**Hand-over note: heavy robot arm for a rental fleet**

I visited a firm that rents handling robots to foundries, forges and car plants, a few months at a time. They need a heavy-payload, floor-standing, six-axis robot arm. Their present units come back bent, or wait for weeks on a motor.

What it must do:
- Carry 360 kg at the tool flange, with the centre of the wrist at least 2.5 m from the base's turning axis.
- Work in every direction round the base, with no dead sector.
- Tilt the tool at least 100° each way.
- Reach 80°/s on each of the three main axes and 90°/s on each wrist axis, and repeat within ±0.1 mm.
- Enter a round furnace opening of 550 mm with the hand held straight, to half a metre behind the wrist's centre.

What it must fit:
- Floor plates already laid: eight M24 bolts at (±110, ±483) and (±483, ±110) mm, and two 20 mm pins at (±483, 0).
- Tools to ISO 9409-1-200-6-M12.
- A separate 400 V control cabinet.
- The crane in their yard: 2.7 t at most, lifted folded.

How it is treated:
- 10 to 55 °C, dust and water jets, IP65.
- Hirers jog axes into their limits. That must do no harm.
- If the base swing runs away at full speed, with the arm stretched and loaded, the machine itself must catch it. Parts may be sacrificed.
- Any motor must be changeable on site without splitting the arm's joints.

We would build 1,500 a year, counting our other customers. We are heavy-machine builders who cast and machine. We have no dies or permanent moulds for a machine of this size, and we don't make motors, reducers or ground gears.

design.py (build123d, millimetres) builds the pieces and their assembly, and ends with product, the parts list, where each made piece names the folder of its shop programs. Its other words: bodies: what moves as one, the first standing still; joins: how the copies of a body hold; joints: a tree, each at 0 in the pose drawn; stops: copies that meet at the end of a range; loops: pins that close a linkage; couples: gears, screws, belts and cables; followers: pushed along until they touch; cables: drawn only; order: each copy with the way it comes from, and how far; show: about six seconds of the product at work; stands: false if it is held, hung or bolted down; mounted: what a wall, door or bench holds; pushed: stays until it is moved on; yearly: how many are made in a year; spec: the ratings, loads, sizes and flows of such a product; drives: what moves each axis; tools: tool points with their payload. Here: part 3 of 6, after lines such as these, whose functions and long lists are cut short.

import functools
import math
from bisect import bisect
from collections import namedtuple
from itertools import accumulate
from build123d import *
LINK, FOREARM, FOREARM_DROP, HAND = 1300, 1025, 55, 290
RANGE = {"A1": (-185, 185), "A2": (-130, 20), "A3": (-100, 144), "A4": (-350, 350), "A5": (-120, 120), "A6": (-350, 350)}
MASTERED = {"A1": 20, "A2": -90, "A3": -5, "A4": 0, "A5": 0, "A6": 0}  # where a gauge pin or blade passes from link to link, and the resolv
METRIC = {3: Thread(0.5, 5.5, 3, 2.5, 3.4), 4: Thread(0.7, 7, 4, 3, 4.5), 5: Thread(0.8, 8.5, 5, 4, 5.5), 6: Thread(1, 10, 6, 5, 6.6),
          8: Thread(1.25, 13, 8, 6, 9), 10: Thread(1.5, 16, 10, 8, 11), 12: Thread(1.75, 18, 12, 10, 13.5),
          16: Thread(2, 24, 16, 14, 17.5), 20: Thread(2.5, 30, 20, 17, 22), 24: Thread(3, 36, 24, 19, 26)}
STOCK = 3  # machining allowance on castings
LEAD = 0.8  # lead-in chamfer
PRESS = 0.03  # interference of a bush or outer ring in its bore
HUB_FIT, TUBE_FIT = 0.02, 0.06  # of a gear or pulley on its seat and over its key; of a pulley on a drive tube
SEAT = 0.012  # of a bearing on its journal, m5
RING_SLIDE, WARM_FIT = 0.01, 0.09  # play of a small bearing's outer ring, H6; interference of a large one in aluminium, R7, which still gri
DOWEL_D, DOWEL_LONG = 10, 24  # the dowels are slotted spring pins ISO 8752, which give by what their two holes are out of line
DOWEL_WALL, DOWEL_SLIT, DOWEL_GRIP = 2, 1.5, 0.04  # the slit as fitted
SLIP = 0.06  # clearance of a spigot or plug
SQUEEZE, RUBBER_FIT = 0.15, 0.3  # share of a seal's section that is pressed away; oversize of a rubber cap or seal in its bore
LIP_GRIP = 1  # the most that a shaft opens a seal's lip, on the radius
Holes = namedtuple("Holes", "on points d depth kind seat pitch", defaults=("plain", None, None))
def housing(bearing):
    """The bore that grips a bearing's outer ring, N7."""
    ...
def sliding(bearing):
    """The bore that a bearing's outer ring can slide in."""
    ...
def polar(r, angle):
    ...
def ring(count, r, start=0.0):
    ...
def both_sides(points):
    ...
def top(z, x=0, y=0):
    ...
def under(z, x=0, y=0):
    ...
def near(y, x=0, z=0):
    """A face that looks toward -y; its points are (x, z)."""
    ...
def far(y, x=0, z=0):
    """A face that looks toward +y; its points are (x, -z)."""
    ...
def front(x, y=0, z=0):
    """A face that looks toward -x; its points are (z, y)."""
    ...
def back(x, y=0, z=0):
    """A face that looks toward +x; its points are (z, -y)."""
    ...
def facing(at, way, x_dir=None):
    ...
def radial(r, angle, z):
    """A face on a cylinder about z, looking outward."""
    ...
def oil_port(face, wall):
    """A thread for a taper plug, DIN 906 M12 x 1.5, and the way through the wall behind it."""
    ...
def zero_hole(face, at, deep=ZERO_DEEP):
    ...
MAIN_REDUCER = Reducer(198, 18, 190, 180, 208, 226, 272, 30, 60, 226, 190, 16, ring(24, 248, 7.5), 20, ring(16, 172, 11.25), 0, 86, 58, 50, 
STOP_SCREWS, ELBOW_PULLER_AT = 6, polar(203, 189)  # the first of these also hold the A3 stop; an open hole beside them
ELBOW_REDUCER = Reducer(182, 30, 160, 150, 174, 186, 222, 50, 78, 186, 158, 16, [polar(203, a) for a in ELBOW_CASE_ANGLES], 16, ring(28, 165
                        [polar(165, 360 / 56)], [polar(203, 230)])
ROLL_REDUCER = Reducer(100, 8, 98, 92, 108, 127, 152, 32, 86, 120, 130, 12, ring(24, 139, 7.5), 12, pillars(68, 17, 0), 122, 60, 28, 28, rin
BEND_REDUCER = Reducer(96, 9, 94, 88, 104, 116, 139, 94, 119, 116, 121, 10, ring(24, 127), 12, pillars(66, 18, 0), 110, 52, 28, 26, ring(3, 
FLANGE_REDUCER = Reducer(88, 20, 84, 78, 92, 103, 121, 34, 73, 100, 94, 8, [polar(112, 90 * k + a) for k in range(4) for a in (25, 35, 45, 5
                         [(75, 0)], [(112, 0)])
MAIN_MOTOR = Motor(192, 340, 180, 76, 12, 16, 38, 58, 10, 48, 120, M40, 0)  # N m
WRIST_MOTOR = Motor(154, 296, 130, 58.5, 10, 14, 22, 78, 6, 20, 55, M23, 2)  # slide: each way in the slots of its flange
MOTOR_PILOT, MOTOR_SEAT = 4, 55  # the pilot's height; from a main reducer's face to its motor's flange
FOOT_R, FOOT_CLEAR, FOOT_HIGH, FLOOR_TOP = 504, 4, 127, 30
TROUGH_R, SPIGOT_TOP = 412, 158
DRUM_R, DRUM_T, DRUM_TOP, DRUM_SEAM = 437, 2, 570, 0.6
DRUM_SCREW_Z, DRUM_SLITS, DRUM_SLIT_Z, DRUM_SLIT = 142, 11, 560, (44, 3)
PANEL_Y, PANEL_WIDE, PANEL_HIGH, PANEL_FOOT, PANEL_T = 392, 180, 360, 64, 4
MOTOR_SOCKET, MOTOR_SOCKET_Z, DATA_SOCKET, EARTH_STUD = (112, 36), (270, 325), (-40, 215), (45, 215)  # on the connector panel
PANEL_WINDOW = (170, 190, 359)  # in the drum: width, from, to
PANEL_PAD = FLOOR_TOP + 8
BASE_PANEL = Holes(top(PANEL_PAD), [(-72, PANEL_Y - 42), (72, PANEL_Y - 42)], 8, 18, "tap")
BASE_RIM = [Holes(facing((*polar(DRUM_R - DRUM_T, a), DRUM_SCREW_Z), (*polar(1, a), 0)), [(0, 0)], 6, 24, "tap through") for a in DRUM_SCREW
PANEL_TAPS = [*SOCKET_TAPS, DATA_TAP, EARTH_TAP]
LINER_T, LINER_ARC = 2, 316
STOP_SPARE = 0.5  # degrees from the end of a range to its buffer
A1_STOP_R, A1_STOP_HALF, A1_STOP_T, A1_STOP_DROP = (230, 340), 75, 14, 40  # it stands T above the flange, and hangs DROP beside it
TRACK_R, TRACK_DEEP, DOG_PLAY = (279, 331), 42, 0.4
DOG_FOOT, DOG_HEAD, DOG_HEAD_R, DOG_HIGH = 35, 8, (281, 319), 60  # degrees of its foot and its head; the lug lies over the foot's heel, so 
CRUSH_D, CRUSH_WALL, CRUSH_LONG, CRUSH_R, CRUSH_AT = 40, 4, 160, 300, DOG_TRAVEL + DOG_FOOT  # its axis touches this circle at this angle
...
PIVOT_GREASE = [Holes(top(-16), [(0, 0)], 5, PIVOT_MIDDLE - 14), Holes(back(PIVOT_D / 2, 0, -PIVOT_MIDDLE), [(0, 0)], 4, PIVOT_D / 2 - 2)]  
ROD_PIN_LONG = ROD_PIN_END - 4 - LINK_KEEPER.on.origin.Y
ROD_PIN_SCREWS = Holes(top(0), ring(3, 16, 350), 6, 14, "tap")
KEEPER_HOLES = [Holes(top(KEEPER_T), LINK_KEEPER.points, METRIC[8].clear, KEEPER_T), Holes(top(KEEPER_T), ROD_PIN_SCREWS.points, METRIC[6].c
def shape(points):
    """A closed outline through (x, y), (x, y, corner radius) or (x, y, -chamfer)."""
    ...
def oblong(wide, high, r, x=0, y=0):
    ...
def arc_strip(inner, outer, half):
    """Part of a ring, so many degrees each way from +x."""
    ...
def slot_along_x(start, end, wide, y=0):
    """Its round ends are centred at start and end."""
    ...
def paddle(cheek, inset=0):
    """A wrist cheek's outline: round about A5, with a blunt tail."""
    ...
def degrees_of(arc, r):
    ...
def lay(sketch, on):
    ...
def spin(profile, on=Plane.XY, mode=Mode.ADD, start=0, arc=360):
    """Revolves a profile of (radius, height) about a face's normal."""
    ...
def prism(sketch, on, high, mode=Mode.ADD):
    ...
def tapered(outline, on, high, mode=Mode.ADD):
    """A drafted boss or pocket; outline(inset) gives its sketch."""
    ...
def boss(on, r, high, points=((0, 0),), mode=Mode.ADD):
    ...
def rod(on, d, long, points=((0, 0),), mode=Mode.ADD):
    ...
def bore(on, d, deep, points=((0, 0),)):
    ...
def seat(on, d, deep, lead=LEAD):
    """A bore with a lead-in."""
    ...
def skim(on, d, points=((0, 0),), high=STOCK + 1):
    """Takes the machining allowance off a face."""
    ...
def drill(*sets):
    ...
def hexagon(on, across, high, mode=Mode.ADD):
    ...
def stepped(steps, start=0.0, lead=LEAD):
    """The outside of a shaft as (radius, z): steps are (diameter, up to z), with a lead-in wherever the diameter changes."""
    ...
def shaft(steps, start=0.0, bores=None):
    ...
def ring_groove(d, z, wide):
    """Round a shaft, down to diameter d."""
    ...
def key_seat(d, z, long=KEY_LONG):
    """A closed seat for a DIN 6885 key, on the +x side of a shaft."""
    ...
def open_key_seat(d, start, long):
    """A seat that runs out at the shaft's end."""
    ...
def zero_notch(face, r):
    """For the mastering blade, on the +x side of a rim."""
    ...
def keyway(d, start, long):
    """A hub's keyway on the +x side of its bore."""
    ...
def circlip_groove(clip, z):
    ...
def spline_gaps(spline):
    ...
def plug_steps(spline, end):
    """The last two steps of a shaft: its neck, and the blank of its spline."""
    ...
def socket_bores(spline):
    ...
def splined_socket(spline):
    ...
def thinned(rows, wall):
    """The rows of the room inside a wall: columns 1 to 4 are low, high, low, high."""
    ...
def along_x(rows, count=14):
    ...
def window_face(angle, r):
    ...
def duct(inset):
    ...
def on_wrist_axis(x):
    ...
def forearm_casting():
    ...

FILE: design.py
def make_forearm():
    with BuildPart() as part:
        add(forearm_casting())
        skim(FOREARM_NOSE.on, 2 * NOSE_R + 20)
        seat(FOREARM_NOSE.on, 220, 8)
        skim(FOREARM_TAIL.on, 600)
        skim(on_wrist_axis(BULKHEAD[1]), A4_TUBE_BEARING.outside + 24, high=40)
        skim(FOREARM_RETAINER.on, RETAINER[1] + 4, FOREARM_RETAINER.points)
        seat(on_wrist_axis(BULKHEAD[1]), housing(A4_TUBE_BEARING), A4_TUBE_BEARING.wide)
        skim(FOREARM_RING.on, 2 * ELBOW_BOSS_R)
        seat(FOREARM_RING.on, 2 * ELBOW_REDUCER.body_r + SLIP, 30)
        seat(near(ELBOW_SUMP), 72, 10)
        prism(oblong(220, 220, 24), FOREARM_M3.on, STOCK + 1, Mode.SUBTRACT)
        prism(oblong(116, 36, 10), FOREARM_STRAP.on, STOCK + 1, Mode.SUBTRACT)
        seat(FOREARM_M3.on, MAIN_MOTOR.pilot_d + SLIP, MOTOR_PILOT + 2)
        skim(far(ACCESS_Y, *ACCESS_AT), ACCESS_D + 40, high=20)
        seat(far(ACCESS_Y, *ACCESS_AT), ACCESS_D, ACCESS_T)
        for at in BELT_HOLES:
            seat(far(BELT_HOLE_Y, *at), BELT_CAP[0], BELT_HOLE_Y - BELT_CAP_Y + BELT_CAP[1])
            bore(far(BELT_HOLE_Y, *at), BELT_HOLE_D, BELT_HOLE_Y - TAIL_MOUTH[1] / 2 + 2)
        prism(oblong(140, 70, 10), FOREARM_CLAMP.on, 50, Mode.SUBTRACT)
        drill(FOREARM_NOSE, FOREARM_RING, FOREARM_M3, FOREARM_TAIL, FOREARM_CLAMP, FOREARM_STRAP, FOREARM_DRAINS, NOSE_DRAINS, FOREARM_RETAINER, *A3_FILLER, *A3_DRAIN,
              NOSE_DOWEL, RING_DOWEL, TAIL_DOWELS, *FOREARM_LIFTING)
    return part.part

# ================================================================ Wrist

def throat(grow=0):
    """What the swivel housing sweeps between the cheeks."""
    r, wide = NECK_CLEAR + grow, CHEEK_IN + (0 if grow == 0 else 60)
    with BuildSketch() as section:
        Circle(r)
        with Locations((-200, 0)):
            Rectangle(400, 2 * r)
        with Locations((-100, 0)):
            Rectangle(700, 2 * wide, mode=Mode.INTERSECT)
    with BuildPart() as part:
        rod(far(-wide), 2 * (THROAT_R + grow), 2 * wide)
        for side in (1, -1):
            way, across = polar(1, 180 - RANGE["A5"][1]), polar(1, 90 - RANGE["A5"][1])
            prism(section.sketch, facing((0, 0, 0), (way[0], 0, side * way[1]), (across[0], 0, side * across[1])), 330)
    return part.part


def barrel_reliefs():
    """Where the swivel housing's barrel, which is wider than the fork's throat, passes the cheeks' edges."""
    with BuildPart() as part:
        for y, cheek in ((-1, NEAR_CHEEK), (1, FAR_CHEEK)):
            for side in (1, -1):
                way, across = polar(1, 180 - RANGE["A5"][1]), polar(1, 90 - RANGE["A5"][1])
                section = oblong(170, 40, 18, -25, y * side * (NECK_CLEAR - 21))
                prism(section, facing((0, 0, 0), (way[0], 0, side * way[1]), (across[0], 0, side * across[1])).offset(cheek.r + 4), 150)
    return part.part


def a5_stop(side):
    """The seat of the buffer that the swivel housing's barrel meets, above (1) or below (-1) the throat."""
    angle = side * (180 - RANGE["A5"][1])
    out = SWIVEL_R + A5_BUFFER_AT * math.radians(STOP_SPARE) + A5_BUFFER[1]
    (x, z), (dx, dz) = polar(A5_BUFFER_AT, angle), polar(1, angle - 90 * side)
    return facing((x + out * dx, 0, z + out * dz), (-dx, 0, -dz), (0, 1, 0))


FORK_STOPS = [Holes(a5_stop(side), [(0, 0)], A5_BUFFER[2], A5_BUFFER[3] + 2, "tap") for side in (1, -1)]


def fork_rows():
    return [(x, -high, high, -wide, wide, full) for x, high, wide, full in FORK_ROWS]


@functools.cache
def fork_casting():
    with BuildPart() as room:  # gear chamber
        add(along_x(thinned([(130, *fork_rows()[1][1:]), *fork_rows()[2:-1], (FORK_NECK - 14, *fork_rows()[-1][1:])], FORK_WALL + 2), 8))
        Box(800, 2 * CHEEK_IN + 6, 400, mode=Mode.INTERSECT)
        add(throat(FORK_WALL - 3), mode=Mode.SUBTRACT)
        boss(back(THROAT_R), NOSE_BOSS_R, NOSE_BOSS_X - THROAT_R, mode=Mode.SUBTRACT)
        for holes in FORK_STOPS:
            boss(holes.on.reverse(), A5_BUFFER[0] / 2 + 6, 20, mode=Mode.SUBTRACT)
        prism(slot_along_x(FLUTE_FROM, FORK_BACK, FLUTE_WIDE + 2 * FORK_WALL), top(FLUTE_FLOOR - 20), 40, Mode.SUBTRACT)
    with BuildPart() as part:
        add(along_x(fork_rows(), 10))
        spin([(0, FORK_NECK - 10), (143, FORK_NECK - 10), (143, FORK_NECK - 3), (OUTPUT_R - 14, FORK_NECK + 1), (OUTPUT_R, FORK_NECK + 15), (OUTPUT_R, FORK_BACK + STOCK), (0, FORK_BACK + STOCK)], back(0))
        for cheek, side in ((NEAR_CHEEK, near(-CHEEK_IN + 30)), (FAR_CHEEK, far(CHEEK_IN - 30))):
            tapered(lambda inset: paddle(cheek, inset - 3), side, CHEEK_OUT - CHEEK_IN + 30 + STOCK)
        add(throat(), mode=Mode.SUBTRACT)
        add(barrel_reliefs(), mode=Mode.SUBTRACT)
        add(room.part, mode=Mode.SUBTRACT)
        boss(front(THROAT_R + 2), NOSE_BOSS_R, 8)  # closes the needle bush's seat
        prism(slot_along_x(FLUTE_FROM, FORK_NECK + FLUTE_WIDE / 2, FLUTE_WIDE), top(FLUTE_FLOOR), 30, Mode.SUBTRACT)
        for holes in FORK_STOPS:
            rod(holes.on, A5_BUFFER[0] + 4, A5_BUFFER[1], mode=Mode.SUBTRACT)
        for cheek, side in ((NEAR_CHEEK, near(-CHEEK_OUT - STOCK)), (FAR_CHEEK, far(CHEEK_OUT + STOCK))):
            tapered(lambda inset: paddle(cheek, cheek.rim + inset - 1), side, CHEEK_FLOOR - CHEEK_OUT, Mode.SUBTRACT)
        bore(near(-CHEEK_OUT), CHEEK_BEARING.outside - 10, 60)
        bore(far(CHEEK_OUT), 2 * BEND_REDUCER.body_r - 2 * STOCK, 60)
        bore(far(CHEEK_OUT + STOCK), 2 * (BEND_REDUCER.flange_r + 1 - STOCK), CHEEK_OUT - CHEEK_FLOOR)
        for holes in FORK_CARTRIDGES:
            bore(holes.on.offset(10), CARTRIDGE_D - 2 * STOCK, 40)
        bore(back(FORK_BACK + STOCK), PINION_WAY - 2 * STOCK, 50)
    return part.part


def make_wrist_fork():
    with BuildPart() as part:
        add(fork_casting())
        for cheek, holes in zip((NEAR_CHEEK, FAR_CHEEK), FORK_COVERS):
            prism(paddle(cheek, -6), holes.on, STOCK + 1, Mode.SUBTRACT)
        skim(FORK_CLAMP.on, CLAMP_RING[1] + 2, high=CHEEK_OUT - CHEEK_BEARING_AT)
        seat(FORK_CLAMP.on, CHEEK_BEARING.outside - WARM_FIT, CHEEK_BEARING.wide - CLAMP_GAP)
        skim(FORK_REDUCER.on, 2 * BEND_REDUCER.flange_r + 2, high=CHEEK_OUT - CHEEK_FLOOR + 1)
        seat(FORK_REDUCER.on, 2 * BEND_REDUCER.body_r + SLIP, 30)
        for holes in FORK_CARTRIDGES:
            skim(holes.on, CARTRIDGE_FLANGE + 3)
            seat(holes.on, CARTRIDGE_D, 26)
        skim(FORK_RING.on, 2 * OUTPUT_R + 10)
        seat(FORK_RING.on, housing(A5_SHAFT_BEARING), A5_SHAFT_BEARING.wide + 5)
        bore(FORK_RING.on, PINION_WAY, 50)
        for holes in FORK_IDLERS:
            skim(holes.on, IDLER_FOOT + 6, holes.points)
        drill(FORK_RING, FORK_DOWEL, FORK_CLAMP, FORK_REDUCER, FORK_CASE_DOWEL, FORK_NEEDLE, FORK_ZERO, FORK_GAUGE, *FORK_CARTRIDGES, *FORK_COVERS, *FORK_IDLERS, *FORK_STOPS, *FORK_FILLER, *FORK_DRAIN)
    return part.part


@functools.cache
def cover_casting(cheek_name):
    cheek = {"near": NEAR_CHEEK, "far": FAR_CHEEK}[cheek_name]
    with BuildPart() as part:
        loft([lay(paddle(cheek, inset), top(z)) for z, inset in COVER_DOME])
        if cheek is FAR_CHEEK:
            spin([(0, 8), (54, 8), (52, 42, 12), (0, 42)], top(0, A5_CROSS))
            spin([(0, -STOCK - 1), (44, -STOCK - 1), (43, 34, 3), (0, 34)], top(0, A5_CROSS), Mode.SUBTRACT)
        loft([lay(paddle(cheek, inset), top(z)) for z, inset in [(-STOCK - 1, cheek.rim - 1), *COVER_ROOM]], mode=Mode.SUBTRACT)
        if cheek is NEAR_CHEEK:
            boss(top(8), 15, 22, COVER_PLUGS)
    return part.part


def cover_holes(cheek):
    return Holes(top(COVER_DOME[-1][0]), cheek.screws, METRIC[8].clear, COVER_DOME[-1][0], "plain", (16, COVER_DOME[-1][0] - COVER_SEAT))


COVER_PLUG_HOLES = Holes(top(26), COVER_PLUGS, 16, 18, "tap through", None, 1.5)  # to look at the belt, which runs dry


def make_near_cover():
    with BuildPart() as part:
        add(cover_casting("near"))
        prism(paddle(NEAR_CHEEK, -6), under(0), STOCK + 1, Mode.SUBTRACT)
        skim(COVER_PLUG_HOLES.on, 24, COVER_PLUGS, 20)
        drill(cover_holes(NEAR_CHEEK), COVER_PLUG_HOLES)
    return part.part


def make_far_cover():
    with BuildPart() as part:
        add(cover_casting("far"))
        prism(paddle(FAR_CHEEK, -6), under(0), STOCK + 1, Mode.SUBTRACT)
        drill(cover_holes(FAR_CHEEK))
    return part.part


SWIVEL_PLUG = Holes(near(-SWIVEL_R + 3, -144, 4), [(0, 0)], 16, 24, "tap", None, 1.5)


@functools.cache
def swivel_casting():
    pocket_r = BEND_REDUCER.body_r + 5
    with BuildPart() as room:  # gear chamber
        spin([(0, -SWIVEL_SIDE + 22), (66, -SWIVEL_SIDE + 22, 10), (98, -60, 40), (108, A5_FACE - 34, 10), (0, A5_FACE - 34)], far(0))
        spin([(0, 0), (37, 0), (37, 72), (96, 84, 8), (100, CARTRIDGE_SEAT - 22, 8), (0, CARTRIDGE_SEAT - 22)], front(0))
        rod(far(A5_FACE - 12), 2 * pocket_r + 26, 100, mode=Mode.SUBTRACT)
        rod(front(-12), BEVEL_TIP_D + 7, CARTRIDGE_SEAT - 22 - 12)
    with BuildPart() as part:
        spin([(0, 0), (SWIVEL_R - 3, 0), (SWIVEL_R - 2, 120), (SWIVEL_R, 160), (SWIVEL_R, STOCK - SWIVEL_NOSE), (0, STOCK - SWIVEL_NOSE)], front(0))
        for side in (near(-SWIVEL_SIDE + 2), far(SWIVEL_SIDE - 2)):
            spin([(0, 0), (128, 0), (156, 14), (156, 30), (0, 30)] if side.origin.Y < 0 else [(0, 0), (156, 0), (168, 14), (168, 30), (0, 30)], side, Mode.SUBTRACT)
        spin([(0, -SWIVEL_SIDE - STOCK), (60, -SWIVEL_SIDE - STOCK), (62, -SWIVEL_SIDE + 1), (84, -SWIVEL_SIDE + 1, 20), (114, -60, 70), (122, 10, 120), (SWIVEL_DRUM_R, 62, 50), (SWIVEL_DRUM_R, SWIVEL_SIDE, 4), (0, SWIVEL_SIDE)], far(0))
        tapered(lambda inset: oblong(24 - 2 * inset, 72 - 2 * inset, 6, -168, 5), near(-100), SWIVEL_R + 1 - 100)
        boss(SWIVEL_PLUG.on.offset(-18), 14, 18 + STOCK)
        spin([(SWIVEL_R - 7, 127), (SWIVEL_R + 2, 134, 8), (SWIVEL_R + 2, 149, 8), (SWIVEL_R - 7, 156)], front(0), start=-128, arc=72)
        add(room.part, mode=Mode.SUBTRACT)
        spin([(0, A5_FACE + STOCK), (BEND_REDUCER.hub_r - STOCK, A5_FACE + STOCK), (BEND_REDUCER.hub_r - STOCK + 0.2, A5_FACE + 6), (pocket_r, A5_FACE + 6, 3), (pocket_r + 2, SWIVEL_SIDE + 1), (0, SWIVEL_SIDE + 1)], far(0), Mode.SUBTRACT)
        spin([(0, CARTRIDGE_SEAT + STOCK), (FLANGE_REDUCER.body_r - 6, CARTRIDGE_SEAT + STOCK, 6), (FLANGE_REDUCER.body_r - STOCK, 190), (0, 190)], front(0), Mode.SUBTRACT)
        bore(front(-CARTRIDGE_SEAT - 10), CARTRIDGE_D - 2 * STOCK, 40)
        bore(near(-SWIVEL_SIDE - STOCK), CARTRIDGE_D - 2 * STOCK, 40)
    return part.part


def make_swivel_housing():
    with BuildPart() as part:
        add(swivel_casting())
        skim(SWIVEL_A6.on, 2 * SWIVEL_R + 20)
        seat(SWIVEL_A6.on, 2 * FLANGE_REDUCER.body_r + SLIP, 24)
        skim(SWIVEL_CARTRIDGE.on, CARTRIDGE_FLANGE + 4)
        seat(SWIVEL_CARTRIDGE.on, CARTRIDGE_D, 26)
        skim(SWIVEL_TRUNNION.on, 128)
        seat(SWIVEL_TRUNNION.on, CARTRIDGE_D, 26)
        seat(SWIVEL_A5.on.offset(6), 2 * BEND_REDUCER.hub_r + SLIP, 6)
        skim(SWIVEL_PLUG.on, 24, high=8)
        drill(SWIVEL_A5, SWIVEL_DOWELS, SWIVEL_A6, SWIVEL_CARTRIDGE, SWIVEL_TRUNNION, SWIVEL_PAD, SWIVEL_PLUG,
              SWIVEL_CASE_DOWEL, SWIVEL_OIL_WAYS, SWIVEL_ZERO, *SWIVEL_FILLER)
    return part.part


ROOT_FLOOR = ROOT_T + ROLL_REDUCER.flange_to - ROLL_REDUCER.length - 7
A4_FILLER, A4_DRAIN = (oil_port(radial(NOSE_R + 0.4, angle, ROOT_FLOOR + 5.5), 33) for angle in (0, 180))


def make_wrist_root():
    """Spacer between the forearm's nose and the A4 reducer; its back wall holds the input seal."""
    pilot, floor, seal = ROLL_REDUCER.body_r + SLIP / 2, ROOT_FLOOR, ROOT_SEAL[1] / 2
    with BuildPart() as part:
        spin([(seal - 4, -6), (110 - SLIP / 2 - LEAD, -6), (110 - SLIP / 2, -6 + LEAD), (110 - SLIP / 2, 0), (NOSE_R - 1.5, 0), (NOSE_R, 1.5), (NOSE_R + 1, ROOT_T - 1.5), (NOSE_R - 0.5, ROOT_T),
              (pilot + LEAD, ROOT_T), (pilot, ROOT_T - LEAD), (pilot, floor), (seal, floor), (seal, floor - ROOT_SEAL[2]), (seal - 4, floor - ROOT_SEAL[2])])
        drill(ROOT_RING, *ROOT_DOWELS, *A4_FILLER, *A4_DRAIN)
    return part.part


def make_roll_flange():
    """Joins the A4 reducer's carrier to the fork, and clamps the A5 shaft's bearing."""
    hub, spigot, floor = ROLL_REDUCER.hub_r + SLIP / 2, A5_SHAFT_BEARING.outside / 2 - SLIP / 2, A4_FACE - FORK_BACK
    throat = ROLL_SEAL[1] / 2
    with BuildPart() as part:
        spin([(throat, -5), (spigot - LEAD, -5), (spigot, -5 + LEAD), (spigot, 0), (OUTPUT_R - 1, 0), (OUTPUT_R, 1), (OUTPUT_R, OUTPUT_T - 1), (OUTPUT_R - 1, OUTPUT_T),
              (hub + LEAD, OUTPUT_T), (hub, OUTPUT_T - LEAD), (hub, floor), (throat + LEAD, floor), (throat, floor - LEAD)])
        drill(OUTPUT_RING, OUTPUT_CARRIER, *OUTPUT_DOWELS)
        zero_notch(top(OUTPUT_T), OUTPUT_R)
    return part.part


def make_tool_flange():
    rim, hub, seat_r, floor = FLANGE_D / 2, FLANGE_HUB_R, FLANGE_REDUCER.hub_r + SLIP / 2, -HAND - A6_FACE
    with BuildPart() as part:
        spin([(0, -FLANGE_PILOT_DEEP), (FLANGE_PILOT_D / 2, -FLANGE_PILOT_DEEP), (FLANGE_PILOT_D / 2, -1), (FLANGE_PILOT_D / 2 + 1, 0), (rim - 1, 0), (rim, -1),
              (rim, -FLANGE_T + 4), (rim - 4, -FLANGE_T), (hub, -FLANGE_T), (hub, -FLANGE_LONG + 1), (hub - 1, -FLANGE_LONG),
              (seat_r + LEAD, -FLANGE_LONG), (seat_r, -FLANGE_LONG + LEAD), (seat_r, floor), (0, floor)])
        for z in FLANGE_GROOVES:
            spin([(hub - 3, z), (hub + 1, z), (hub + 1, z + 4), (hub - 3, z + 4)], mode=Mode.SUBTRACT)
        inner, outer, deep = FACE_GROOVE
        spin([(inner, 1), (outer, 1), (outer, -deep), (inner, -deep)], mode=Mode.SUBTRACT)
        drill(FLANGE_TOOL, FLANGE_DOWEL, FLANGE_SCREWS, FLANGE_CLOCK)
        zero_notch(under(-FLANGE_LONG), hub)
    return part.part


# ================================================================ Wrist drive train

def pilot_slot(at):
    """Where the pilot of a belted motor slides."""
    out = math.copysign(1, at)
    return slot_along_x(at - out * BELT_SLACK, at + out * BELT_SHIFT, WRIST_MOTOR.pilot_d + SLIP)


def make_motor_plate():
    with BuildPart() as part:
        prism(oblong(*MOTOR_PLATE), Plane.XY, MOTOR_PLATE_T)
        for axis in ("A4", "A5"):
            prism(pilot_slot(WRIST_MOTOR_AT[axis]), Plane.XY, MOTOR_PLATE_T, Mode.SUBTRACT)
        seat(top(MOTOR_PLATE_T), WRIST_MOTOR.pilot_d + SLIP, MOTOR_PILOT + 1)
        seat(under(0), housing(A5_TUBE_BEARING), A5_BEARING_SUNK)
        bore(top(MOTOR_PLATE_T), A5_TUBE_BEARING.outside - 8, MOTOR_PLATE_T)
        drill(PLATE_MOTORS, PLATE_EDGE, PLATE_DOWELS, *PLATE_TABS)
    return part.part


def make_tension_tab():
    with BuildPart() as part:
        prism(oblong(MOTOR_PLATE_T + WRIST_MOTOR.flange_t, TAB_WIDE, 4, WRIST_MOTOR.flange_t / 2), Plane.XY, TAB_T)
        drill(TAB_HOLES, TAB_JACK)
    return part.part


A5_BEARING_SUNK = 12
A4_BEARING_X, A5_BEARING_X = BULKHEAD[1] - A4_TUBE_BEARING.wide, TAIL_X + A5_BEARING_SUNK - A5_TUBE_BEARING.wide
A4_TUBE_STEPS = [(A4_TUBE_D[0], A4_BEARING_X), (A4_TUBE_BEARING.bore + SEAT, A4_PULLEY_X), (A4_HUB_D + TUBE_FIT, A4_TUBE[1])]
A5_TUBE_STEPS = [(A5_TUBE_D[0], A5_PULLEY_X), (A5_HUB_D + TUBE_FIT, A5_BEARING_X), (A5_TUBE_BEARING.bore + SEAT, A5_TUBE[1])]


def make_a4_drive_tube():
    with BuildPart() as part:
        shaft(A4_TUBE_STEPS, A4_TUBE[0], [*socket_bores(A4_SPLINE), (A4_TUBE_D[1], A4_TUBE[1])])
        key_seat(A4_HUB_D, A4_PULLEY_X + PULLEY_WIDE / 2)
        splined_socket(A4_SPLINE)
    return part.part


def make_a5_drive_tube():
    with BuildPart() as part:
        shaft(A5_TUBE_STEPS, A5_TUBE[0], [*socket_bores(A5_SOCKET), (A5_TUBE_D[1], A5_TUBE[1])])
        key_seat(A5_HUB_D, A5_PULLEY_X + PULLEY_WIDE / 2)
        splined_socket(A5_SOCKET)
    return part.part


def make_a6_drive_tube():
    (start, end), (outside, inside), socket = A6_TUBE, A6_TUBE_D, WRIST_MOTOR.shaft_d - HUB_FIT
    with BuildPart() as part:
        shaft([(outside, end)], start, [*socket_bores(A6_SPLINE), (inside, A6_MOTOR_PLUG), (socket, A6_MOTOR_PLUG + 1), (A6_MOTOR_RELIEF, A6_MOTOR_PLUG + CHIP_ROOM), (socket, end)])
        keyway(WRIST_MOTOR.shaft_d, A6_MOTOR_PLUG + CHIP_ROOM, end - A6_MOTOR_PLUG)
        splined_socket(A6_SPLINE)
    return part.part


A5_PINION_BACK, A6_PINION_BACK = A5_CROSS + BEVEL_BACK + 10, A6_CROSS + BEVEL_BACK
A5_SHAFT_END, A6_SHAFT_END = A5_SPLINE.end + FOREARM, A6_SPLINE.end + FOREARM
A5_NOSE, A6_TIP, A5_SHAFT_BORE = A6_PINION_BACK + THRUST_BEARING.wide, NOSE_BOSS_X - NEEDLE_BEARING.wide, 20
A5_PLUG_BEARING_X = A4_SPLINE.end + FOREARM - A5_PLUG_BEARING.wide  # in the mouth of the A4 reducer's input gear
A6_PLUG_BEARING_X = A5_SHAFT_END - A6_PLUG_BEARING.wide  # in the mouth of the A5 shaft
A6_SEAL_X = A6_PLUG_BEARING_X - A6_SHAFT_SEAL[2]
A5_STEPS = [(27.5, A5_CROSS + BEVEL_TOE - 2), (28 + HUB_FIT, A5_PINION_BACK), (A5_SHAFT_BEARING.bore + SEAT, A5_PINION_BACK + A5_SHAFT_BEARING.wide),
            (A5_PLUG_BEARING.bore + SEAT, A5_SHAFT_END - PLUG_LONG), *plug_steps(A5_SPLINE, A5_SHAFT_END)]
A6_STEPS = [(NEEDLE_BEARING.bore, NOSE_BOSS_X + 4), (20, A6_CROSS + BEVEL_TOE), (SPINDLE_D + HUB_FIT, A6_PINION_BACK), (A6_PLUG_BEARING.bore + SEAT, A6_SHAFT_END - PLUG_LONG),
            *plug_steps(A6_SPLINE, A6_SHAFT_END)]
GEAR_KEY_AT = BEVEL_TOE + 11
A5_KEY, A6_KEY = (28, A5_PINION_BACK - PINION_KEY / 2 - 2, PINION_KEY), (SPINDLE_D, A6_CROSS + GEAR_KEY_AT, KEY_LONG)  # shaft, middle, length


def make_a5_input_shaft():
    """Borne behind its gear and at its plug. Its nose reaches through its gear, and bears the A6 shaft right behind that one's gear."""
    with BuildPart() as part:
        shaft(A5_STEPS, A5_NOSE, [(NEEDLE_BEARING.outside, A5_NOSE + NEEDLE_BEARING.wide), (A5_SHAFT_BORE, A6_SEAL_X), (A6_SHAFT_SEAL[1], A6_PLUG_BEARING_X), (sliding(A6_PLUG_BEARING), A5_SHAFT_END)])
        key_seat(*A5_KEY)
        prism(spline_gaps(A5_SPLINE), top(A5_SHAFT_END), -SPLINE_LONG, Mode.SUBTRACT)
    return part.part


def make_a6_input_shaft():
    """Borne on both sides of its gear, and at its plug; hardened and ground. Its gear passes over the shank with 1 of play, and is tight only on its own seat."""
    with BuildPart() as part:
        shaft(A6_STEPS, A6_TIP)
        key_seat(*A6_KEY)
        circlip_groove(A6_CIRCLIP, A5_SHAFT_END)
        prism(spline_gaps(A6_SPLINE), top(A6_SHAFT_END), -SPLINE_LONG, Mode.SUBTRACT)
    return part.part


SPINDLE_BEARINGS = (CARTRIDGE_FROM, CARTRIDGE_TO - SPINDLE_BEARING.wide)
SPINDLE_STEPS = [(SPINDLE_D + HUB_FIT, BEVEL_BACK), (SPINDLE_BEARING.bore + SEAT, SPINDLE_BEARINGS[0] + SPINDLE_BEARING.wide), (SPINDLE_SEAL[0], SPINDLE_BEARINGS[1]),
                 (SPINDLE_BEARING.bore + SEAT, PULLEY_FROM), (PULLEY_D + HUB_FIT, SPINDLE_END)]


def make_spindle():
    """Carries a mitre gear at z = BEVEL_TOE and a pulley at its far end; z is measured from the gear's apex. The inner bearing takes the gear's push, and the outer one, by a circlip, its pull."""
    with BuildPart() as part:
        shaft(SPINDLE_STEPS, BEVEL_TOE)
        key_seat(SPINDLE_D, GEAR_KEY_AT)
        open_key_seat(PULLEY_D, SPINDLE_END - PULLEY_KEY, PULLEY_KEY)
        circlip_groove(SPINDLE_CIRCLIP, CARTRIDGE_TO)
    return part.part


CARTRIDGE_BORES = [(sliding(SPINDLE_BEARING), SPINDLE_BEARINGS[0] + SPINDLE_BEARING.wide), (SPINDLE_SEAL[1], SPINDLE_BEARINGS[1]), (sliding(SPINDLE_BEARING), CARTRIDGE_TO)]
CARTRIDGE_HOLES = Holes(top(CARTRIDGE_TO), CARTRIDGE_POINTS, METRIC[6].clear, CARTRIDGE_TO - CARTRIDGE_SEAT)
TRUNNION_TO = CHEEK_BEARING_AT + CHEEK_BEARING.wide - CLAMP_GAP
TRUNNION_HOLES = Holes(top(TRUNNION_TO), SWIVEL_TRUNNION.points, METRIC[6].clear, TRUNNION_TO - SWIVEL_SIDE, "plain", (11, 8))
TRUNNION_CLAMP = Holes(top(TRUNNION_TO), ring(3, 41.5, 30), 5, 12, "tap")


def make_bearing_cartridge():
    with BuildPart() as part:
        shaft([(60, CHEEK_IN), (CARTRIDGE_D - SLIP, CARTRIDGE_SEAT), (CARTRIDGE_FLANGE, CARTRIDGE_TO)], CARTRIDGE_FROM, CARTRIDGE_BORES)
        drill(CARTRIDGE_HOLES)
    return part.part


def make_trunnion():
    """Carries the swivel housing in the near cheek, and the A6 spindle inside it."""
    with BuildPart() as part:
        shaft([(60, SWIVEL_SIDE - 24), (CARTRIDGE_D - SLIP, SWIVEL_SIDE), (CHEEK_BEARING.bore + 8, CHEEK_BEARING_AT), (CHEEK_BEARING.bore + SEAT, TRUNNION_TO), (TRUNNION_RING[0] - 1, CARTRIDGE_TO)],
              CARTRIDGE_FROM, CARTRIDGE_BORES)
        drill(TRUNNION_HOLES, TRUNNION_CLAMP)
    return part.part


CLAMP_RING_HOLES, TRUNNION_RING_HOLES = (Holes(top(thick), taps.points, METRIC[5].clear, thick) for (inside, outside, thick), taps in ((CLAMP_RING, FORK_CLAMP), (TRUNNION_RING, TRUNNION_CLAMP)))


def clamp_ring(inside, outside, thick, holes):
    with BuildPart() as part:
        rod(Plane.XY, outside, thick)
        bore(top(thick), inside, thick)
        drill(holes)
    return part.part


def make_bearing_clamp_ring():
    return clamp_ring(*CLAMP_RING, CLAMP_RING_HOLES)


def make_trunnion_ring():
    return clamp_ring(*TRUNNION_RING, TRUNNION_RING_HOLES)


# ================================================================ Counterbalance

def eye_outline(r, neck, wide, blend):
    """A ring's outside with a neck toward +y."""
    with BuildSketch() as sketch:
        Circle(r)
        Rectangle(wide, neck, align=(Align.CENTER, Align.MIN))
        fillet(sketch.vertices().filter_by_position(Axis.Y, 1, neck - 1), blend)
    return sketch.sketch

def eye_spigot():
    r, end = EYE_THREAD / 2, EYE_NECK + THREAD_LONG
    return [(0, EYE_NECK), (r - 1.6, EYE_NECK), (r - 1.6, EYE_NECK + 4), (r, EYE_NECK + 4), (r, end - 1.5), (r - 1.5, end), (0, end)]


def make_cylinder_eye():
    with BuildPart() as part:
        prism(eye_outline(EYE_R, EYE_NECK, EYE_NECK_WIDE, 12), near(EYE_WIDE / 2), EYE_WIDE)
        spin(eye_spigot())
        seat(far(EYE_WIDE / 2), housing(PIVOT_BEARING), (EYE_WIDE + PIVOT_BEARING.wide) / 2)
        bore(far(EYE_WIDE / 2), EYE_LIP_D, EYE_WIDE)
        bore(near(-EYE_WIDE / 2), PIVOT_CAP_D + 2, PIVOT_CAP_T + 1)
        drill(EYE_VENT, *EYE_AIRWAYS, EYE_NIPPLE, EYE_GREASE)
    return part.part


def make_cylinder_barrel():
    outer, male, female, socket = BARREL_D / 2, BARREL_THREAD / 2, EYE_THREAD / 2, EYE_NECK + THREAD_LONG
    spigot, thread_to = (SPIGOT_D - SLIP) / 2, COLLAR_FROM + THREAD_LONG
    with BuildPart() as part:
        spin([(female, BARREL_FROM), (outer - 1, BARREL_FROM), (outer, BARREL_FROM + 1), (outer, COLLAR_FROM), (male - 1.6, COLLAR_FROM), (male - 1.6, COLLAR_FROM + 4), (male, COLLAR_FROM + 4),
              (male, thread_to - 2), (spigot, thread_to), (spigot, BARREL_TO - LEAD), (spigot - LEAD, BARREL_TO), (BORE_D / 2 + 1, BARREL_TO), (BORE_D / 2, BARREL_TO - 3), (BORE_D / 2, socket + 4), (female, socket + 4)])
        ring_groove(*O_RING_GROOVE)
        ring_groove(BARREL_D - 2 * BARREL_SEAM[2], *BARREL_SEAM[:2])
    return part.part


def head_outline():
    with BuildSketch() as sketch:
        RectangleRounded(2 * HEAD_ARM, HEAD_ARM_WIDE, 6)
        Circle(HEAD_D / 2)
        fillet(sketch.vertices().filter_by_position(Axis.X, -HEAD_D / 2 + 1, HEAD_D / 2 - 1), 12)
    return sketch.sketch


def make_cylinder_head():
    """Gland and manifold in one: its gallery joins the rod side to both accumulators."""
    with BuildPart() as part:
        prism(head_outline(), top(HEAD_FROM), HEAD_TO - HEAD_FROM)
        rod(top(HEAD_TO), HEAD_NOSE_D, HEAD_NOSE_TO - HEAD_TO)
        rod(top(COLLAR_FROM), HEAD_COLLAR_D, HEAD_FROM - COLLAR_FROM)
        relief_to = COLLAR_FROM + THREAD_LONG + 4
        bores = [(BARREL_THREAD, relief_to), (SPIGOT_D, BARREL_TO + 1), (BORE_D, HEAD_CHAMBER), (ROD_D + 1, ROD_SEAL_AT), (ROD_SEAL[0], ROD_SEAL_AT + ROD_SEAL[1] + 1), (ROD_SEAL_LAND, BUSH_AT),
                 (GUIDE_BUSH[0], BUSH_AT + GUIDE_BUSH[1]), (WIPER[0], HEAD_NOSE_TO)]
        for (d, to), start in zip(bores, [COLLAR_FROM, *(to for d, to in bores)]):
            rod(top(start), d, to - start, mode=Mode.SUBTRACT)
        spin([(0, relief_to), (SPIGOT_D / 2 + 1, relief_to), (SPIGOT_D / 2, relief_to + SPIGOT_LEAD), (0, relief_to + SPIGOT_LEAD)], mode=Mode.SUBTRACT)
        drill(HEAD_VESSELS, HEAD_PORTS, *HEAD_ENDS, *HEAD_GALLERY)
    return part.part


def make_piston():
    with BuildPart() as part:
        shaft([(PISTON_D, PISTON_LONG)])
        drill(PISTON_TAP)
        for groove in PISTON_GROOVES:
            ring_groove(*groove)
    return part.part


WEDGE_HOLE = Holes(far(WEDGE_Y[1]), [(WEDGE_SCREW_AT, 0)], METRIC[5].clear, WEDGE_Y[1] - WEDGE_Y[0])
PAD_ANGLE, PAD_R = math.degrees(math.asin(WEDGE_TOUCH / (VESSEL_D / 2))), VESSEL_D / 2 + WEDGE_PAD[1] - PAD_SQUEEZE
PAD_SEAT = facing((VESSEL_OUT - polar(PAD_R, PAD_ANGLE)[0], polar(PAD_R, PAD_ANGLE)[1], 0), (*polar(1, -PAD_ANGLE), 0), (0, 0, 1))


def wedge_outline():
    """One flank is tangent to the barrel, and the other carries the pad."""
    tip, heel = WEDGE_Y
    lean = math.asin(WEDGE_TOUCH / (BARREL_D / 2))
    on_barrel = lambda y: BARREL_D / 2 * math.cos(lean) - (y - WEDGE_TOUCH) * math.tan(lean)
    on_vessel = lambda y: PAD_SEAT.origin.X + (y - PAD_SEAT.origin.Y) * math.tan(math.radians(PAD_ANGLE))
    return shape([(on_barrel(tip), tip), (on_vessel(tip), tip), (on_vessel(heel - 2), heel - 2), (on_vessel(heel - 2), heel), (on_barrel(heel - 3), heel), (on_barrel(heel - 3), heel - 3)])


def make_vessel_wedge():
    with BuildPart() as part:
        prism(wedge_outline(), top(-WEDGE_LONG / 2), WEDGE_LONG)
        drill(WEDGE_HOLE)
    return part.part


def make_piston_rod():
    r, thread = ROD_GROUND / 2, ROD_THREAD / 2
    end = [(r, 1), (r - 1, 0), (thread - 1.6, 0), (thread - 1.6, -4), (thread, -4), (thread, 1.5 - ROD_TAP), (thread - 1.5, -ROD_TAP), (0, -ROD_TAP)]
    with BuildPart() as part:
        spin([*end[::-1], *((r, ROD_LONG - z) for r, z in end)])
    return part.part


def rod_eye_outline():
    return eye_outline(ROD_EYE_R, ROD_EYE_NECK, 56, 12)


def make_rod_eye():
    with BuildPart() as part:
        prism(rod_eye_outline(), far(-ROD_EYE_WIDE / 2), ROD_EYE_WIDE)
        seat(far(ROD_EYE_WIDE / 2), housing(ROD_BEARING), (ROD_EYE_WIDE + ROD_BEARING.wide) / 2)
        bore(far(ROD_EYE_WIDE / 2), ROD_BEARING.outside - 10, ROD_EYE_WIDE)
        drill(ROD_EYE_TAP)
    return part.part


PIVOT_SPACER = PIVOT_Y - ROD_Y - PIVOT_BEARING.wide / 2
PIVOT_PIN_LONG = PIVOT_HEAD_T + PIVOT_BEARING.wide + PIVOT_SPACER + PIVOT_DEEP


PIVOT_SEAT_FROM = -PIVOT_HEAD_T - PIVOT_BEARING.wide
PIVOT_GROOVE_FROM = PIVOT_SEAT_FROM - PIVOT_SPACER - PIVOT_GROOVE_AT - PIVOT_GROOVE[1] / 2


def make_pivot_pin():
    """Its shank slides into the column, so that the counterbalance can be changed."""
    (d, wide), z, shank = PIVOT_GROOVE, PIVOT_GROOVE_FROM, (PIVOT_D - SLIP / 2) / 2
    with BuildPart() as part:
        shaft([(PIVOT_D + SEAT, -PIVOT_HEAD_T), (PIVOT_HEAD_D, -PIVOT_CAP_T), (PIVOT_CAP_D, 0)], -PIVOT_PIN_LONG)
        spin([(shank, -PIVOT_PIN_LONG), (shank, PIVOT_SEAT_FROM - 4), ((PIVOT_D + SEAT) / 2, PIVOT_SEAT_FROM), (PIVOT_D, PIVOT_SEAT_FROM), (PIVOT_D, -PIVOT_PIN_LONG)], mode=Mode.SUBTRACT)
        spin([(d / 2, z), (PIVOT_D, z), (PIVOT_D, z + wide), (d / 2, z + wide)], mode=Mode.SUBTRACT)
        drill(PIVOT_NIPPLE, *PIVOT_GREASE)
    return part.part


def make_pivot_spacer():
    with BuildPart() as part:
        shaft([(PIVOT_HEAD_D + 2, PIVOT_SPACER)], 0, [(PIVOT_D + 0.4, PIVOT_SPACER)])
    return part.part


# The rod pin slides into its bearing, g5, as nothing can back the inner ring between ear and hub; the pivot bearing locates the cylinder
ROD_PIN_STEPS = [(ROD_PIN_D - RING_SLIDE, LINK_KEEPER.on.origin.Y - ROD_Y + ROD_BEARING.wide / 2), (ROD_PIN_D + 8, LINK_KEEPER.on.origin.Y - EAR_INSIDE), (ROD_PIN_HEAD_D - SLIP, 0)]
ROD_PIN_RELIEF = (1.5, 0.5, 4)  # the groove at its shoulder: radius, depth, width


def make_rod_pin():
    """Journal and shoulder are induction-hardened."""
    (d, z), (radius, deep, wide), outline = ROD_PIN_STEPS[0], ROD_PIN_RELIEF, stepped(ROD_PIN_STEPS, -ROD_PIN_LONG)
    corner, relief = outline.index((d / 2, z)), [(d / 2, z - wide), (d / 2 - deep, z - wide / 2), (d / 2 - deep, z, radius)]
    with BuildPart() as part:
        spin([*outline[:corner], *relief, *outline[corner + 1:], (0, 0), (0, -ROD_PIN_LONG)])
        drill(ROD_PIN_SCREWS)
    return part.part


def make_pin_keeper():
    with BuildPart() as part:
        rod(Plane.XY, KEEPER_D, KEEPER_T)
        drill(*KEEPER_HOLES)
    return part.part


# ================================================================ Guards, brackets and stops

def make_drum_guard():
    """With its screws and trim off, it springs open at the seam and comes away sideways."""
    gap = degrees_of(DRUM_SEAM, DRUM_R)
    with BuildPart() as part:
        spin([(DRUM_R - DRUM_T, FOOT_HIGH), (DRUM_R, FOOT_HIGH), (DRUM_R, DRUM_TOP), (DRUM_R - DRUM_T, DRUM_TOP)], start=90 + gap / 2, arc=360 - gap)
        half = degrees_of(PANEL_WINDOW[0] / 2, DRUM_R)
        spin([(DRUM_R - 9, PANEL_WINDOW[1]), (DRUM_R + 9, PANEL_WINDOW[1]), (DRUM_R + 9, PANEL_WINDOW[2]), (DRUM_R - 9, PANEL_WINDOW[2])], mode=Mode.SUBTRACT, start=90 - half, arc=2 * half)
        for angle in DRUM_SLIT_AT:
            prism(oblong(*DRUM_SLIT, DRUM_SLIT[1] / 2 - 0.1, 0, DRUM_SLIT_Z), window_face(angle, DRUM_R - 9), 18, Mode.SUBTRACT)
        for holes in BASE_RIM:
            bore(holes.on.offset(9), METRIC[6].clear, 18)
    return part.part


DRUM_SLIT_AT = [360 * k / DRUM_SLITS - 100 for k in range(DRUM_SLITS)]
LINER_R, LINER_FOOT, LINER_TOP = TROUGH_R - 3.5, FLOOR_TOP + 4, DRUM_SCREW_Z + 14


def make_trough_liner():
    """The harness slides on it behind the foot's windows. It springs out against the trough's foot, and the drum's screws keep it from turning."""
    with BuildPart() as part:
        spin([(LINER_R - LINER_T, LINER_FOOT), (LINER_R, LINER_FOOT), (LINER_R, LINER_TOP), (LINER_R - LINER_T, LINER_TOP)], start=270 - LINER_ARC / 2, arc=LINER_ARC)
        for holes in BASE_RIM:
            bore(holes.on, METRIC[6].clear, 40)
    return part.part


def make_connector_panel():
    inner = PANEL_Y - PANEL_T
    with BuildPart() as part:
        side = [(PANEL_Y - PANEL_FOOT, PANEL_PAD), (PANEL_Y, PANEL_PAD, 2 * PANEL_T), (PANEL_Y, PANEL_HIGH), (inner, PANEL_HIGH), (inner, PANEL_PAD + PANEL_T, PANEL_T), (PANEL_Y - PANEL_FOOT, PANEL_PAD + PANEL_T)]
        prism(shape(side), Plane.YZ.offset(-PANEL_WIDE / 2), PANEL_WIDE)
        for z in MOTOR_SOCKET_Z:
            prism(oblong(*MOTOR_SOCKET, 3), far(inner, 0, z), PANEL_T, Mode.SUBTRACT)
        bore(top(PANEL_PAD + PANEL_T), METRIC[8].clear, PANEL_T, BASE_PANEL.points)
        drill(*PANEL_TAPS)
    return part.part


DUCT_PLATE_T, GLAND_D = 4, 60


def make_duct_plate():
    with BuildPart() as part:
        prism(duct(2), Plane.XY, DUCT_PLATE_T)
        bore(top(DUCT_PLATE_T), GLAND_D, DUCT_PLATE_T, [DUCT_MOUTH])
        bore(top(DUCT_PLATE_T), SPARE_MOUTH_D[1], DUCT_PLATE_T, [SPARE_MOUTH])
        bore(top(DUCT_PLATE_T), METRIC[6].clear, DUCT_PLATE_T, COLUMN_DUCT.points)
    return part.part


def make_conduit_bracket():
    with BuildPart() as part:
        prism(shape(FOOT_PLATE), Plane.XY, FOOT_PLATE_T)
        bore(top(FOOT_PLATE_T), METRIC[8].clear, FOOT_PLATE_T, FOOT_BOSSES)
        drill(FOOT_PLATE_TAPS)
    return part.part


STRAP_T, STRAP_WIDE, STRAP_LONG, STRAP_HIGH, STRAP_SPAN = 2, 20, 104, 22, 54


def make_cable_strap():
    t, half, span, high = STRAP_T, STRAP_LONG / 2, STRAP_SPAN / 2, STRAP_HIGH
    side = [(half, 0), (half, t), (span + t, t, t), (span + t, high + t, 2 * t), (-span - t, high + t, 2 * t), (-span - t, t, t), (-half, t), (-half, 0),
            (-span, 0, 2 * t), (-span, high, t), (span, high, t), (span, 0, 2 * t)]
    with BuildPart() as part:
        prism(shape(side), near(STRAP_WIDE / 2), STRAP_WIDE)
        bore(top(t), METRIC[6].clear, t, FOREARM_STRAP.points)
    return part.part


A1_STOP_RELIEF = MAIN_REDUCER.flange_r + 2


def base_stop_outline():
    with BuildSketch() as sketch:
        add(arc_strip(*A1_STOP_R, A1_STOP_HALF))
        fillet(sketch.vertices(), 6)
    return sketch.sketch


def before_wall(along, angle):
    """What lies between two walls that stand square to the crush tubes."""
    return shape([(0, 0), *both_sides([along_crush_tube(along, out, angle=angle) for out in (-CRUSH_R / 2, 2 * CRUSH_R)])])


def track():
    """Its end walls are flat, with a relief in each outer corner for the tube's edge."""
    corner, reach = 5, CRUSH_D / 2 + 1
    with BuildSketch() as sketch:
        add(arc_strip(*TRACK_R, A1_STOP_HALF))
        add(before_wall(CRUSH_END, CRUSH_AT), mode=Mode.INTERSECT)
        fillet(sketch.vertices().sort_by_distance((0, 0, 0))[:2], corner)
        for side in (1, -1):
            add(shape([along_crush_tube(along, out, side) for along, out in ((CRUSH_END, 0), (CRUSH_END, reach), (CRUSH_END - corner, reach), (CRUSH_END - corner, 0))]))
            with Locations(along_crush_tube(CRUSH_END - corner, reach, side)):
                Circle(corner)
    return sketch.sketch


def make_base_stop():
    with BuildPart() as part:
        prism(base_stop_outline(), top(-A1_STOP_DROP), A1_STOP_DROP + A1_STOP_T)
        bore(top(0), 2 * A1_STOP_RELIEF, A1_STOP_DROP)
        prism(track(), top(A1_STOP_T), -TRACK_DEEP, Mode.SUBTRACT)
        drill(A1_STOP_HOLES, A1_STOP_PIN, A1_STOP_ZERO, A1_STOP_FLOOR)
        with BuildSketch(A1_STOP_PINS.on):
            with Locations(A1_STOP_SLOT_AT):
                SlotCenterToCenter(2 * A1_STOP_SLOT_PLAY, A1_STOP_SLOT, rotation=90)
        extrude(amount=-A1_STOP_PINS.depth, mode=Mode.SUBTRACT)
    return part.part


def make_crush_tube():
    with BuildPart() as part:
        rod(Plane.XY, CRUSH_D, CRUSH_LONG)
        rod(Plane.XY, CRUSH_D - 2 * CRUSH_WALL, CRUSH_LONG, mode=Mode.SUBTRACT)
        drill(CRUSH_TAP)
    return part.part


def dog_foot():
    """Its ends meet the buffers squarely."""
    with BuildSketch() as sketch:
        add(arc_strip(TRACK_R[0] + DOG_PLAY / 2, TRACK_R[1] - DOG_PLAY / 2, DOG_FOOT))
        add(before_wall(BUFFER_FACE, DOG_FOOT), mode=Mode.INTERSECT)
        fillet(sketch.vertices(), 2)
    return sketch.sketch


def dog_head():
    return shape([(*at, 2) for at in both_sides([polar(r, DOG_HEAD / 2) for r in DOG_HEAD_R])])


def make_trailing_dog():
    """It slides in grease, and the column's plate keeps it in its track."""
    with BuildPart() as part:
        prism(dog_foot(), Plane.XY, TRACK_DEEP)
        prism(dog_head(), Plane.XY, DOG_HIGH)
    return part.part


# The A3 stop lies on the reducer's flange, under six of its screws; each end has a buffer.
A3_STOP_T, A3_STOP_HIGH, A3_STOP_WALL, A3_STOP_SEAT = 16, 46, 22, A3_FACE + ELBOW_REDUCER.flange_from
A3_BUFFERS = [(270 - A3_STOP_HALF + 90 - RANGE["A3"][1] - STOP_SPARE, 1), (A3_STOP_HALF - RANGE["A3"][0] + STOP_SPARE, -1)]
A3_STOP_ENDS = [facing((*polar(A3_BUFFER_R, a), A3_STOP_SEAT - A3_BUFFER_Y - 2), (*polar(way, a + 90), 0), (0, 0, 1)).offset(-A3_BUFFER_LONG) for a, way in A3_BUFFERS]
A3_STOP_TAPS = [Holes(end, [(0, 0)], BUFFER_STUD, 20, "tap") for end in A3_STOP_ENDS]
A3_STOP_HOLES = Holes(top(A3_STOP_T), ELBOW_REDUCER.case_points[:STOP_SCREWS], METRIC[16].clear, A3_STOP_T)
A3_STOP_ZERO = zero_hole(top(A3_STOP_T), polar(A3_ZERO_R, 180 - MASTERED["A3"]), A3_STOP_T)


def stop_end(k, out, back=0):
    angle, way = A3_BUFFERS[k]
    return tuple(Vector(polar(A3_BUFFER_R + out, angle)) - Vector(polar(way * (A3_BUFFER_LONG + back), angle + 90)))[:2]


def stop_outline():
    middle, inner = sum(a for a, way in A3_BUFFERS) / 2, ELBOW_REDUCER.nose_r + 2
    with BuildSketch() as sketch:
        add(shape([(0, 0), stop_end(0, -70), (*stop_end(0, 25), 4), (*stop_end(0, 25, 40), 30), (*polar(A3_BUFFER_R - 16, middle), 90), (*stop_end(1, 25, 40), 30), (*stop_end(1, 25), 4),
                   (*stop_end(1, -24), 10), (*polar(A3_BUFFER_R - 24, 121), 4), polar(inner - 10, 121)]))
        Circle(inner, mode=Mode.SUBTRACT)
    return sketch.sketch


def make_elbow_stop():
    with BuildPart() as part:
        prism(stop_outline(), Plane.XY, A3_STOP_HIGH)
        rod(top(A3_STOP_T), 2 * (A3_BUFFER_R - A3_STOP_WALL), A3_STOP_HIGH, mode=Mode.SUBTRACT)
        drill(A3_STOP_HOLES, A3_STOP_ZERO, *A3_STOP_TAPS)
    return part.part


# ================================================================ Resolver box

def box_pocket(grow=0):
    long, wide = BOX_SIZE[0] / 2 - BOX_WALL + grow, BOX_SIZE[1] / 2 - BOX_WALL + grow
    quarter = [(long, wide - 12, 6.5 + grow), (long - 12, wide - 12, 5 - grow), (long - 12, wide, 6.5 + grow)]
    half = [*quarter, *((-x, y, r) for x, y, r in reversed(quarter))]
    return shape([*half, *((x, -y, r) for x, y, r in reversed(half))])


def make_resolver_box():
    with BuildPart() as part:
        prism(oblong(*BOX_SIZE[:2], 10), Plane.XY, BOX_SIZE[2])
        prism(box_pocket(), top(BOX_WALL), BOX_SIZE[2], Mode.SUBTRACT)
        prism(box_pocket(REBATE), top(BOX_SIZE[2] - REBATE_DEEP), REBATE_DEEP, Mode.SUBTRACT)
        rod(top(BOX_WALL, BOARD_AT), POST_D, BOARD_LIFT, BOARD_HOLES)
        bore(top(BOX_WALL), BOX_MOUTH_D, BOX_WALL, [BOX_MOUTH])
        drill(BOX_FLOOR, BOX_RIM, BOX_POSTS)
    return part.part


def make_resolver_lid():
    with BuildPart() as part:
        prism(oblong(*BOX_SIZE[:2], 10), Plane.XY, BOX_LID)
        bore(top(BOX_LID), METRIC[4].clear, BOX_LID, BOX_RIM.points)
    return part.part


def make_resolver_board():
    with BuildPart() as part:
        prism(oblong(*BOARD_SIZE, BOARD_R), Plane.XY, BOARD_T)
        bore(top(BOARD_T), 3.2, BOARD_T, BOARD_HOLES)
    return part.part


# ================================================================ Bought parts

@functools.cache
def cap_screw(d, long):
    """ISO 4762"""
    size = METRIC[d]
    with BuildPart() as part:
        spin([(0, -long), (d / 2 - 0.5, -long), (d / 2, 0.5 - long), (d / 2, 0), (size.head_d / 2, 0), (size.head_d / 2, 0.9 * size.head_h), (size.head_d / 2 - 0.1 * d, size.head_h), (0, size.head_h)])
        hexagon(top(size.head_h), size.socket, -0.55 * d, Mode.SUBTRACT)
    return part.part


@functools.cache
def button_screw(d, long):
    """ISO 7380"""
    with BuildPart() as part:
        spin([(0, -long), (d / 2 - 0.5, -long), (d / 2, 0.5 - long), (d / 2, 0), (0.875 * d, 0), (0.875 * d, 0.15 * d), (0.4 * d, 0.55 * d), (0, 0.55 * d)])
        hexagon(top(0.55 * d), 2 * d / 3, -0.35 * d, Mode.SUBTRACT)
    return part.part


def hex_bolt(d, long):
    """ISO 4017; it ends at the floor."""
    with BuildPart() as part:
        hexagon(Plane.XY, 1.5 * d, 0.625 * d)
        spin([(0, 0), (d, 0), (d, 0.625 * d - d / 4 * 0.577), (0.75 * d, 0.625 * d), (0, 0.625 * d)], mode=Mode.INTERSECT)
        rod(under(0), d, long)
    return part.part


def set_screw(d, long):
    """ISO 4026"""
    with BuildPart() as part:
        spin([(0, -long), (d / 2 - 0.5, -long), (d / 2, 0.5 - long), (d / 2, 0), (0, 0)])
        hexagon(top(0), d / 2, -d / 2, Mode.SUBTRACT)
    return part.part


@functools.cache
def dowel_pin(d, long):
    """ISO 8734"""
    with BuildPart() as part:
        shaft([(d, long)])
    return part.part


def spring_dowel():
    """ISO 8752; half a millimetre larger when free, and drawn as its holes have closed it"""
    with BuildPart() as part:
        shaft([(DOWEL_D + DOWEL_GRIP, DOWEL_LONG)])
        rod(Plane.XY, DOWEL_D - 2 * DOWEL_WALL, DOWEL_LONG, mode=Mode.SUBTRACT)
        Box(DOWEL_D, DOWEL_SLIT, DOWEL_LONG, align=(Align.MIN, Align.CENTER, Align.MIN), mode=Mode.SUBTRACT)
    return part.part


def lock_nut():
    """ISO 7040 M5"""
    with BuildPart() as part:
        hexagon(Plane.XY, 8, 4.7)
        rod(Plane.XY, 7.5, 6.2)
        rod(Plane.XY, 5, 6.2, mode=Mode.SUBTRACT)
    return part.part


NUT_HIGH = 5.2


@functools.cache
def nut():
    """ISO 4032 M6"""
    with BuildPart() as part:
        hexagon(Plane.XY, 10, NUT_HIGH)
        rod(Plane.XY, 6, NUT_HIGH, mode=Mode.SUBTRACT)
    return part.part


@functools.cache
def hoop(inside, outside, high):
    with BuildPart() as part:
        rod(Plane.XY, outside, high)
        rod(Plane.XY, inside, high, mode=Mode.SUBTRACT)
    return part.part


@functools.cache
def lip_seal(inside, outside, high):
    """Its open side, at z = 0, faces the oil."""
    r0, r1 = inside / 2, (outside + RUBBER_FIT) / 2
    lip = r0 - min(0.8 * SQUEEZE * (r1 - r0), LIP_GRIP)
    with BuildPart() as part:
        spin([(r1, 0), (r1, high), (r0 + 1.5, high), (lip, 0.45 * high), (lip, 0.3 * high), (r0 + 2.5, 0.3 * high), (r0 + 3, high - 2), (r1 - 2, high - 2), (r1 - 2, 0)])
    return part.part


@functools.cache
def bearing_ring(bearing, inner):
    """One ring of a sealed bearing, standing on z = 0; the rolling elements go with the outer one."""
    r0, r1, w = bearing.bore / 2, bearing.outside / 2, bearing.wide
    split, deep = r0 + 0.32 * (r1 - r0) + (0 if inner else 0.08), 0.1 * (r1 - r0)
    edge = min(1, 1.5 * deep)
    track = [(split, 0), (split, 0.3 * w), (split - deep, 0.4 * w), (split - deep, 0.6 * w), (split, 0.7 * w), (split, w)]
    with BuildPart() as part:
        shield = [(split + deep, 0), (split + deep, 0.5), (r1 - 3 * deep, 0.5), (r1 - 3 * deep, 0), (r1 - edge, 0), (r1, edge)]
        spin([*track, (r0 + edge, w), (r0, w - edge), (r0, edge), (r0 + edge, 0)] if inner else [*track, *((r, w - z) for r, z in shield), *shield[::-1]])
    return part.part


@functools.cache
def circlip(clip):
    """It lies against the far flank of a groove that begins at z = 0."""
    r, shift = clip.groove_d / 2, clip.back / 4
    eyes = both_sides([polar(r + clip.lug / 2, degrees_of(0.75 * clip.lug, r + clip.lug / 2))])
    with BuildPart() as part:
        with BuildSketch(top(clip.groove_wide - clip.thick)):
            with Locations((-shift, 0)):
                Circle(r + clip.back - shift)
            with Locations(*eyes):
                Circle(clip.lug / 2 + 0.1)
                Circle(clip.lug / 5, mode=Mode.SUBTRACT)
            Circle(r, mode=Mode.SUBTRACT)
            Rectangle(2 * r, clip.lug / 3, align=(Align.MIN, Align.CENTER), mode=Mode.SUBTRACT)
        extrude(amount=clip.thick)
    return part.part


def needle_bush():
    """A drawn cup is oversize until it is pressed in."""
    return hoop(NEEDLE_BEARING.bore + SLIP, NEEDLE_BEARING.outside + PRESS, NEEDLE_BEARING.wide)


@functools.cache
def key(d, long=KEY_LONG):
    """Round-ended, in its place on a shaft of that size, about z = 0."""
    wide, high, deep = KEY[d]
    with BuildPart() as part:
        with BuildSketch(Plane((d / 2 - deep, 0, 0), (0, 0, 1), (1, 0, 0))):
            SlotOverall(long, wide)
        extrude(amount=high)
    return part.part


@functools.cache
def pulley_key():
    """Round at its inner end and square at the spindle's end."""
    with BuildPart() as part:
        add(Pos(0, 0, SPINDLE_END) * key(PULLEY_D, 2 * PULLEY_KEY))
        split(bisect_by=top(SPINDLE_END), keep=Keep.BOTTOM)
    return part.part

def fixed_key(d, wide, start, long):
    """The key that a bought shaft comes with."""
    with Locations((0, 0, start)):
        Box(d / 2 + min(wide - 3, 2.5), wide - SLIP, long, align=(Align.MIN, Align.CENTER, Align.MIN))


# ---- Reducers: case with pin ring, carrier, two cycloid discs, three cranks with spur gears, two main bearings, seal, input gear

REDUCERS = {"A1": MAIN_REDUCER, "A2": MAIN_REDUCER, "A3": ELBOW_REDUCER, "A4": ROLL_REDUCER, "A5": BEND_REDUCER, "A6": FLANGE_REDUCER}
OUTPUT_SEAL = 12


def output_seal(r):
    return lip_seal(2 * r.core_r, 2 * r.race_out, OUTPUT_SEAL)
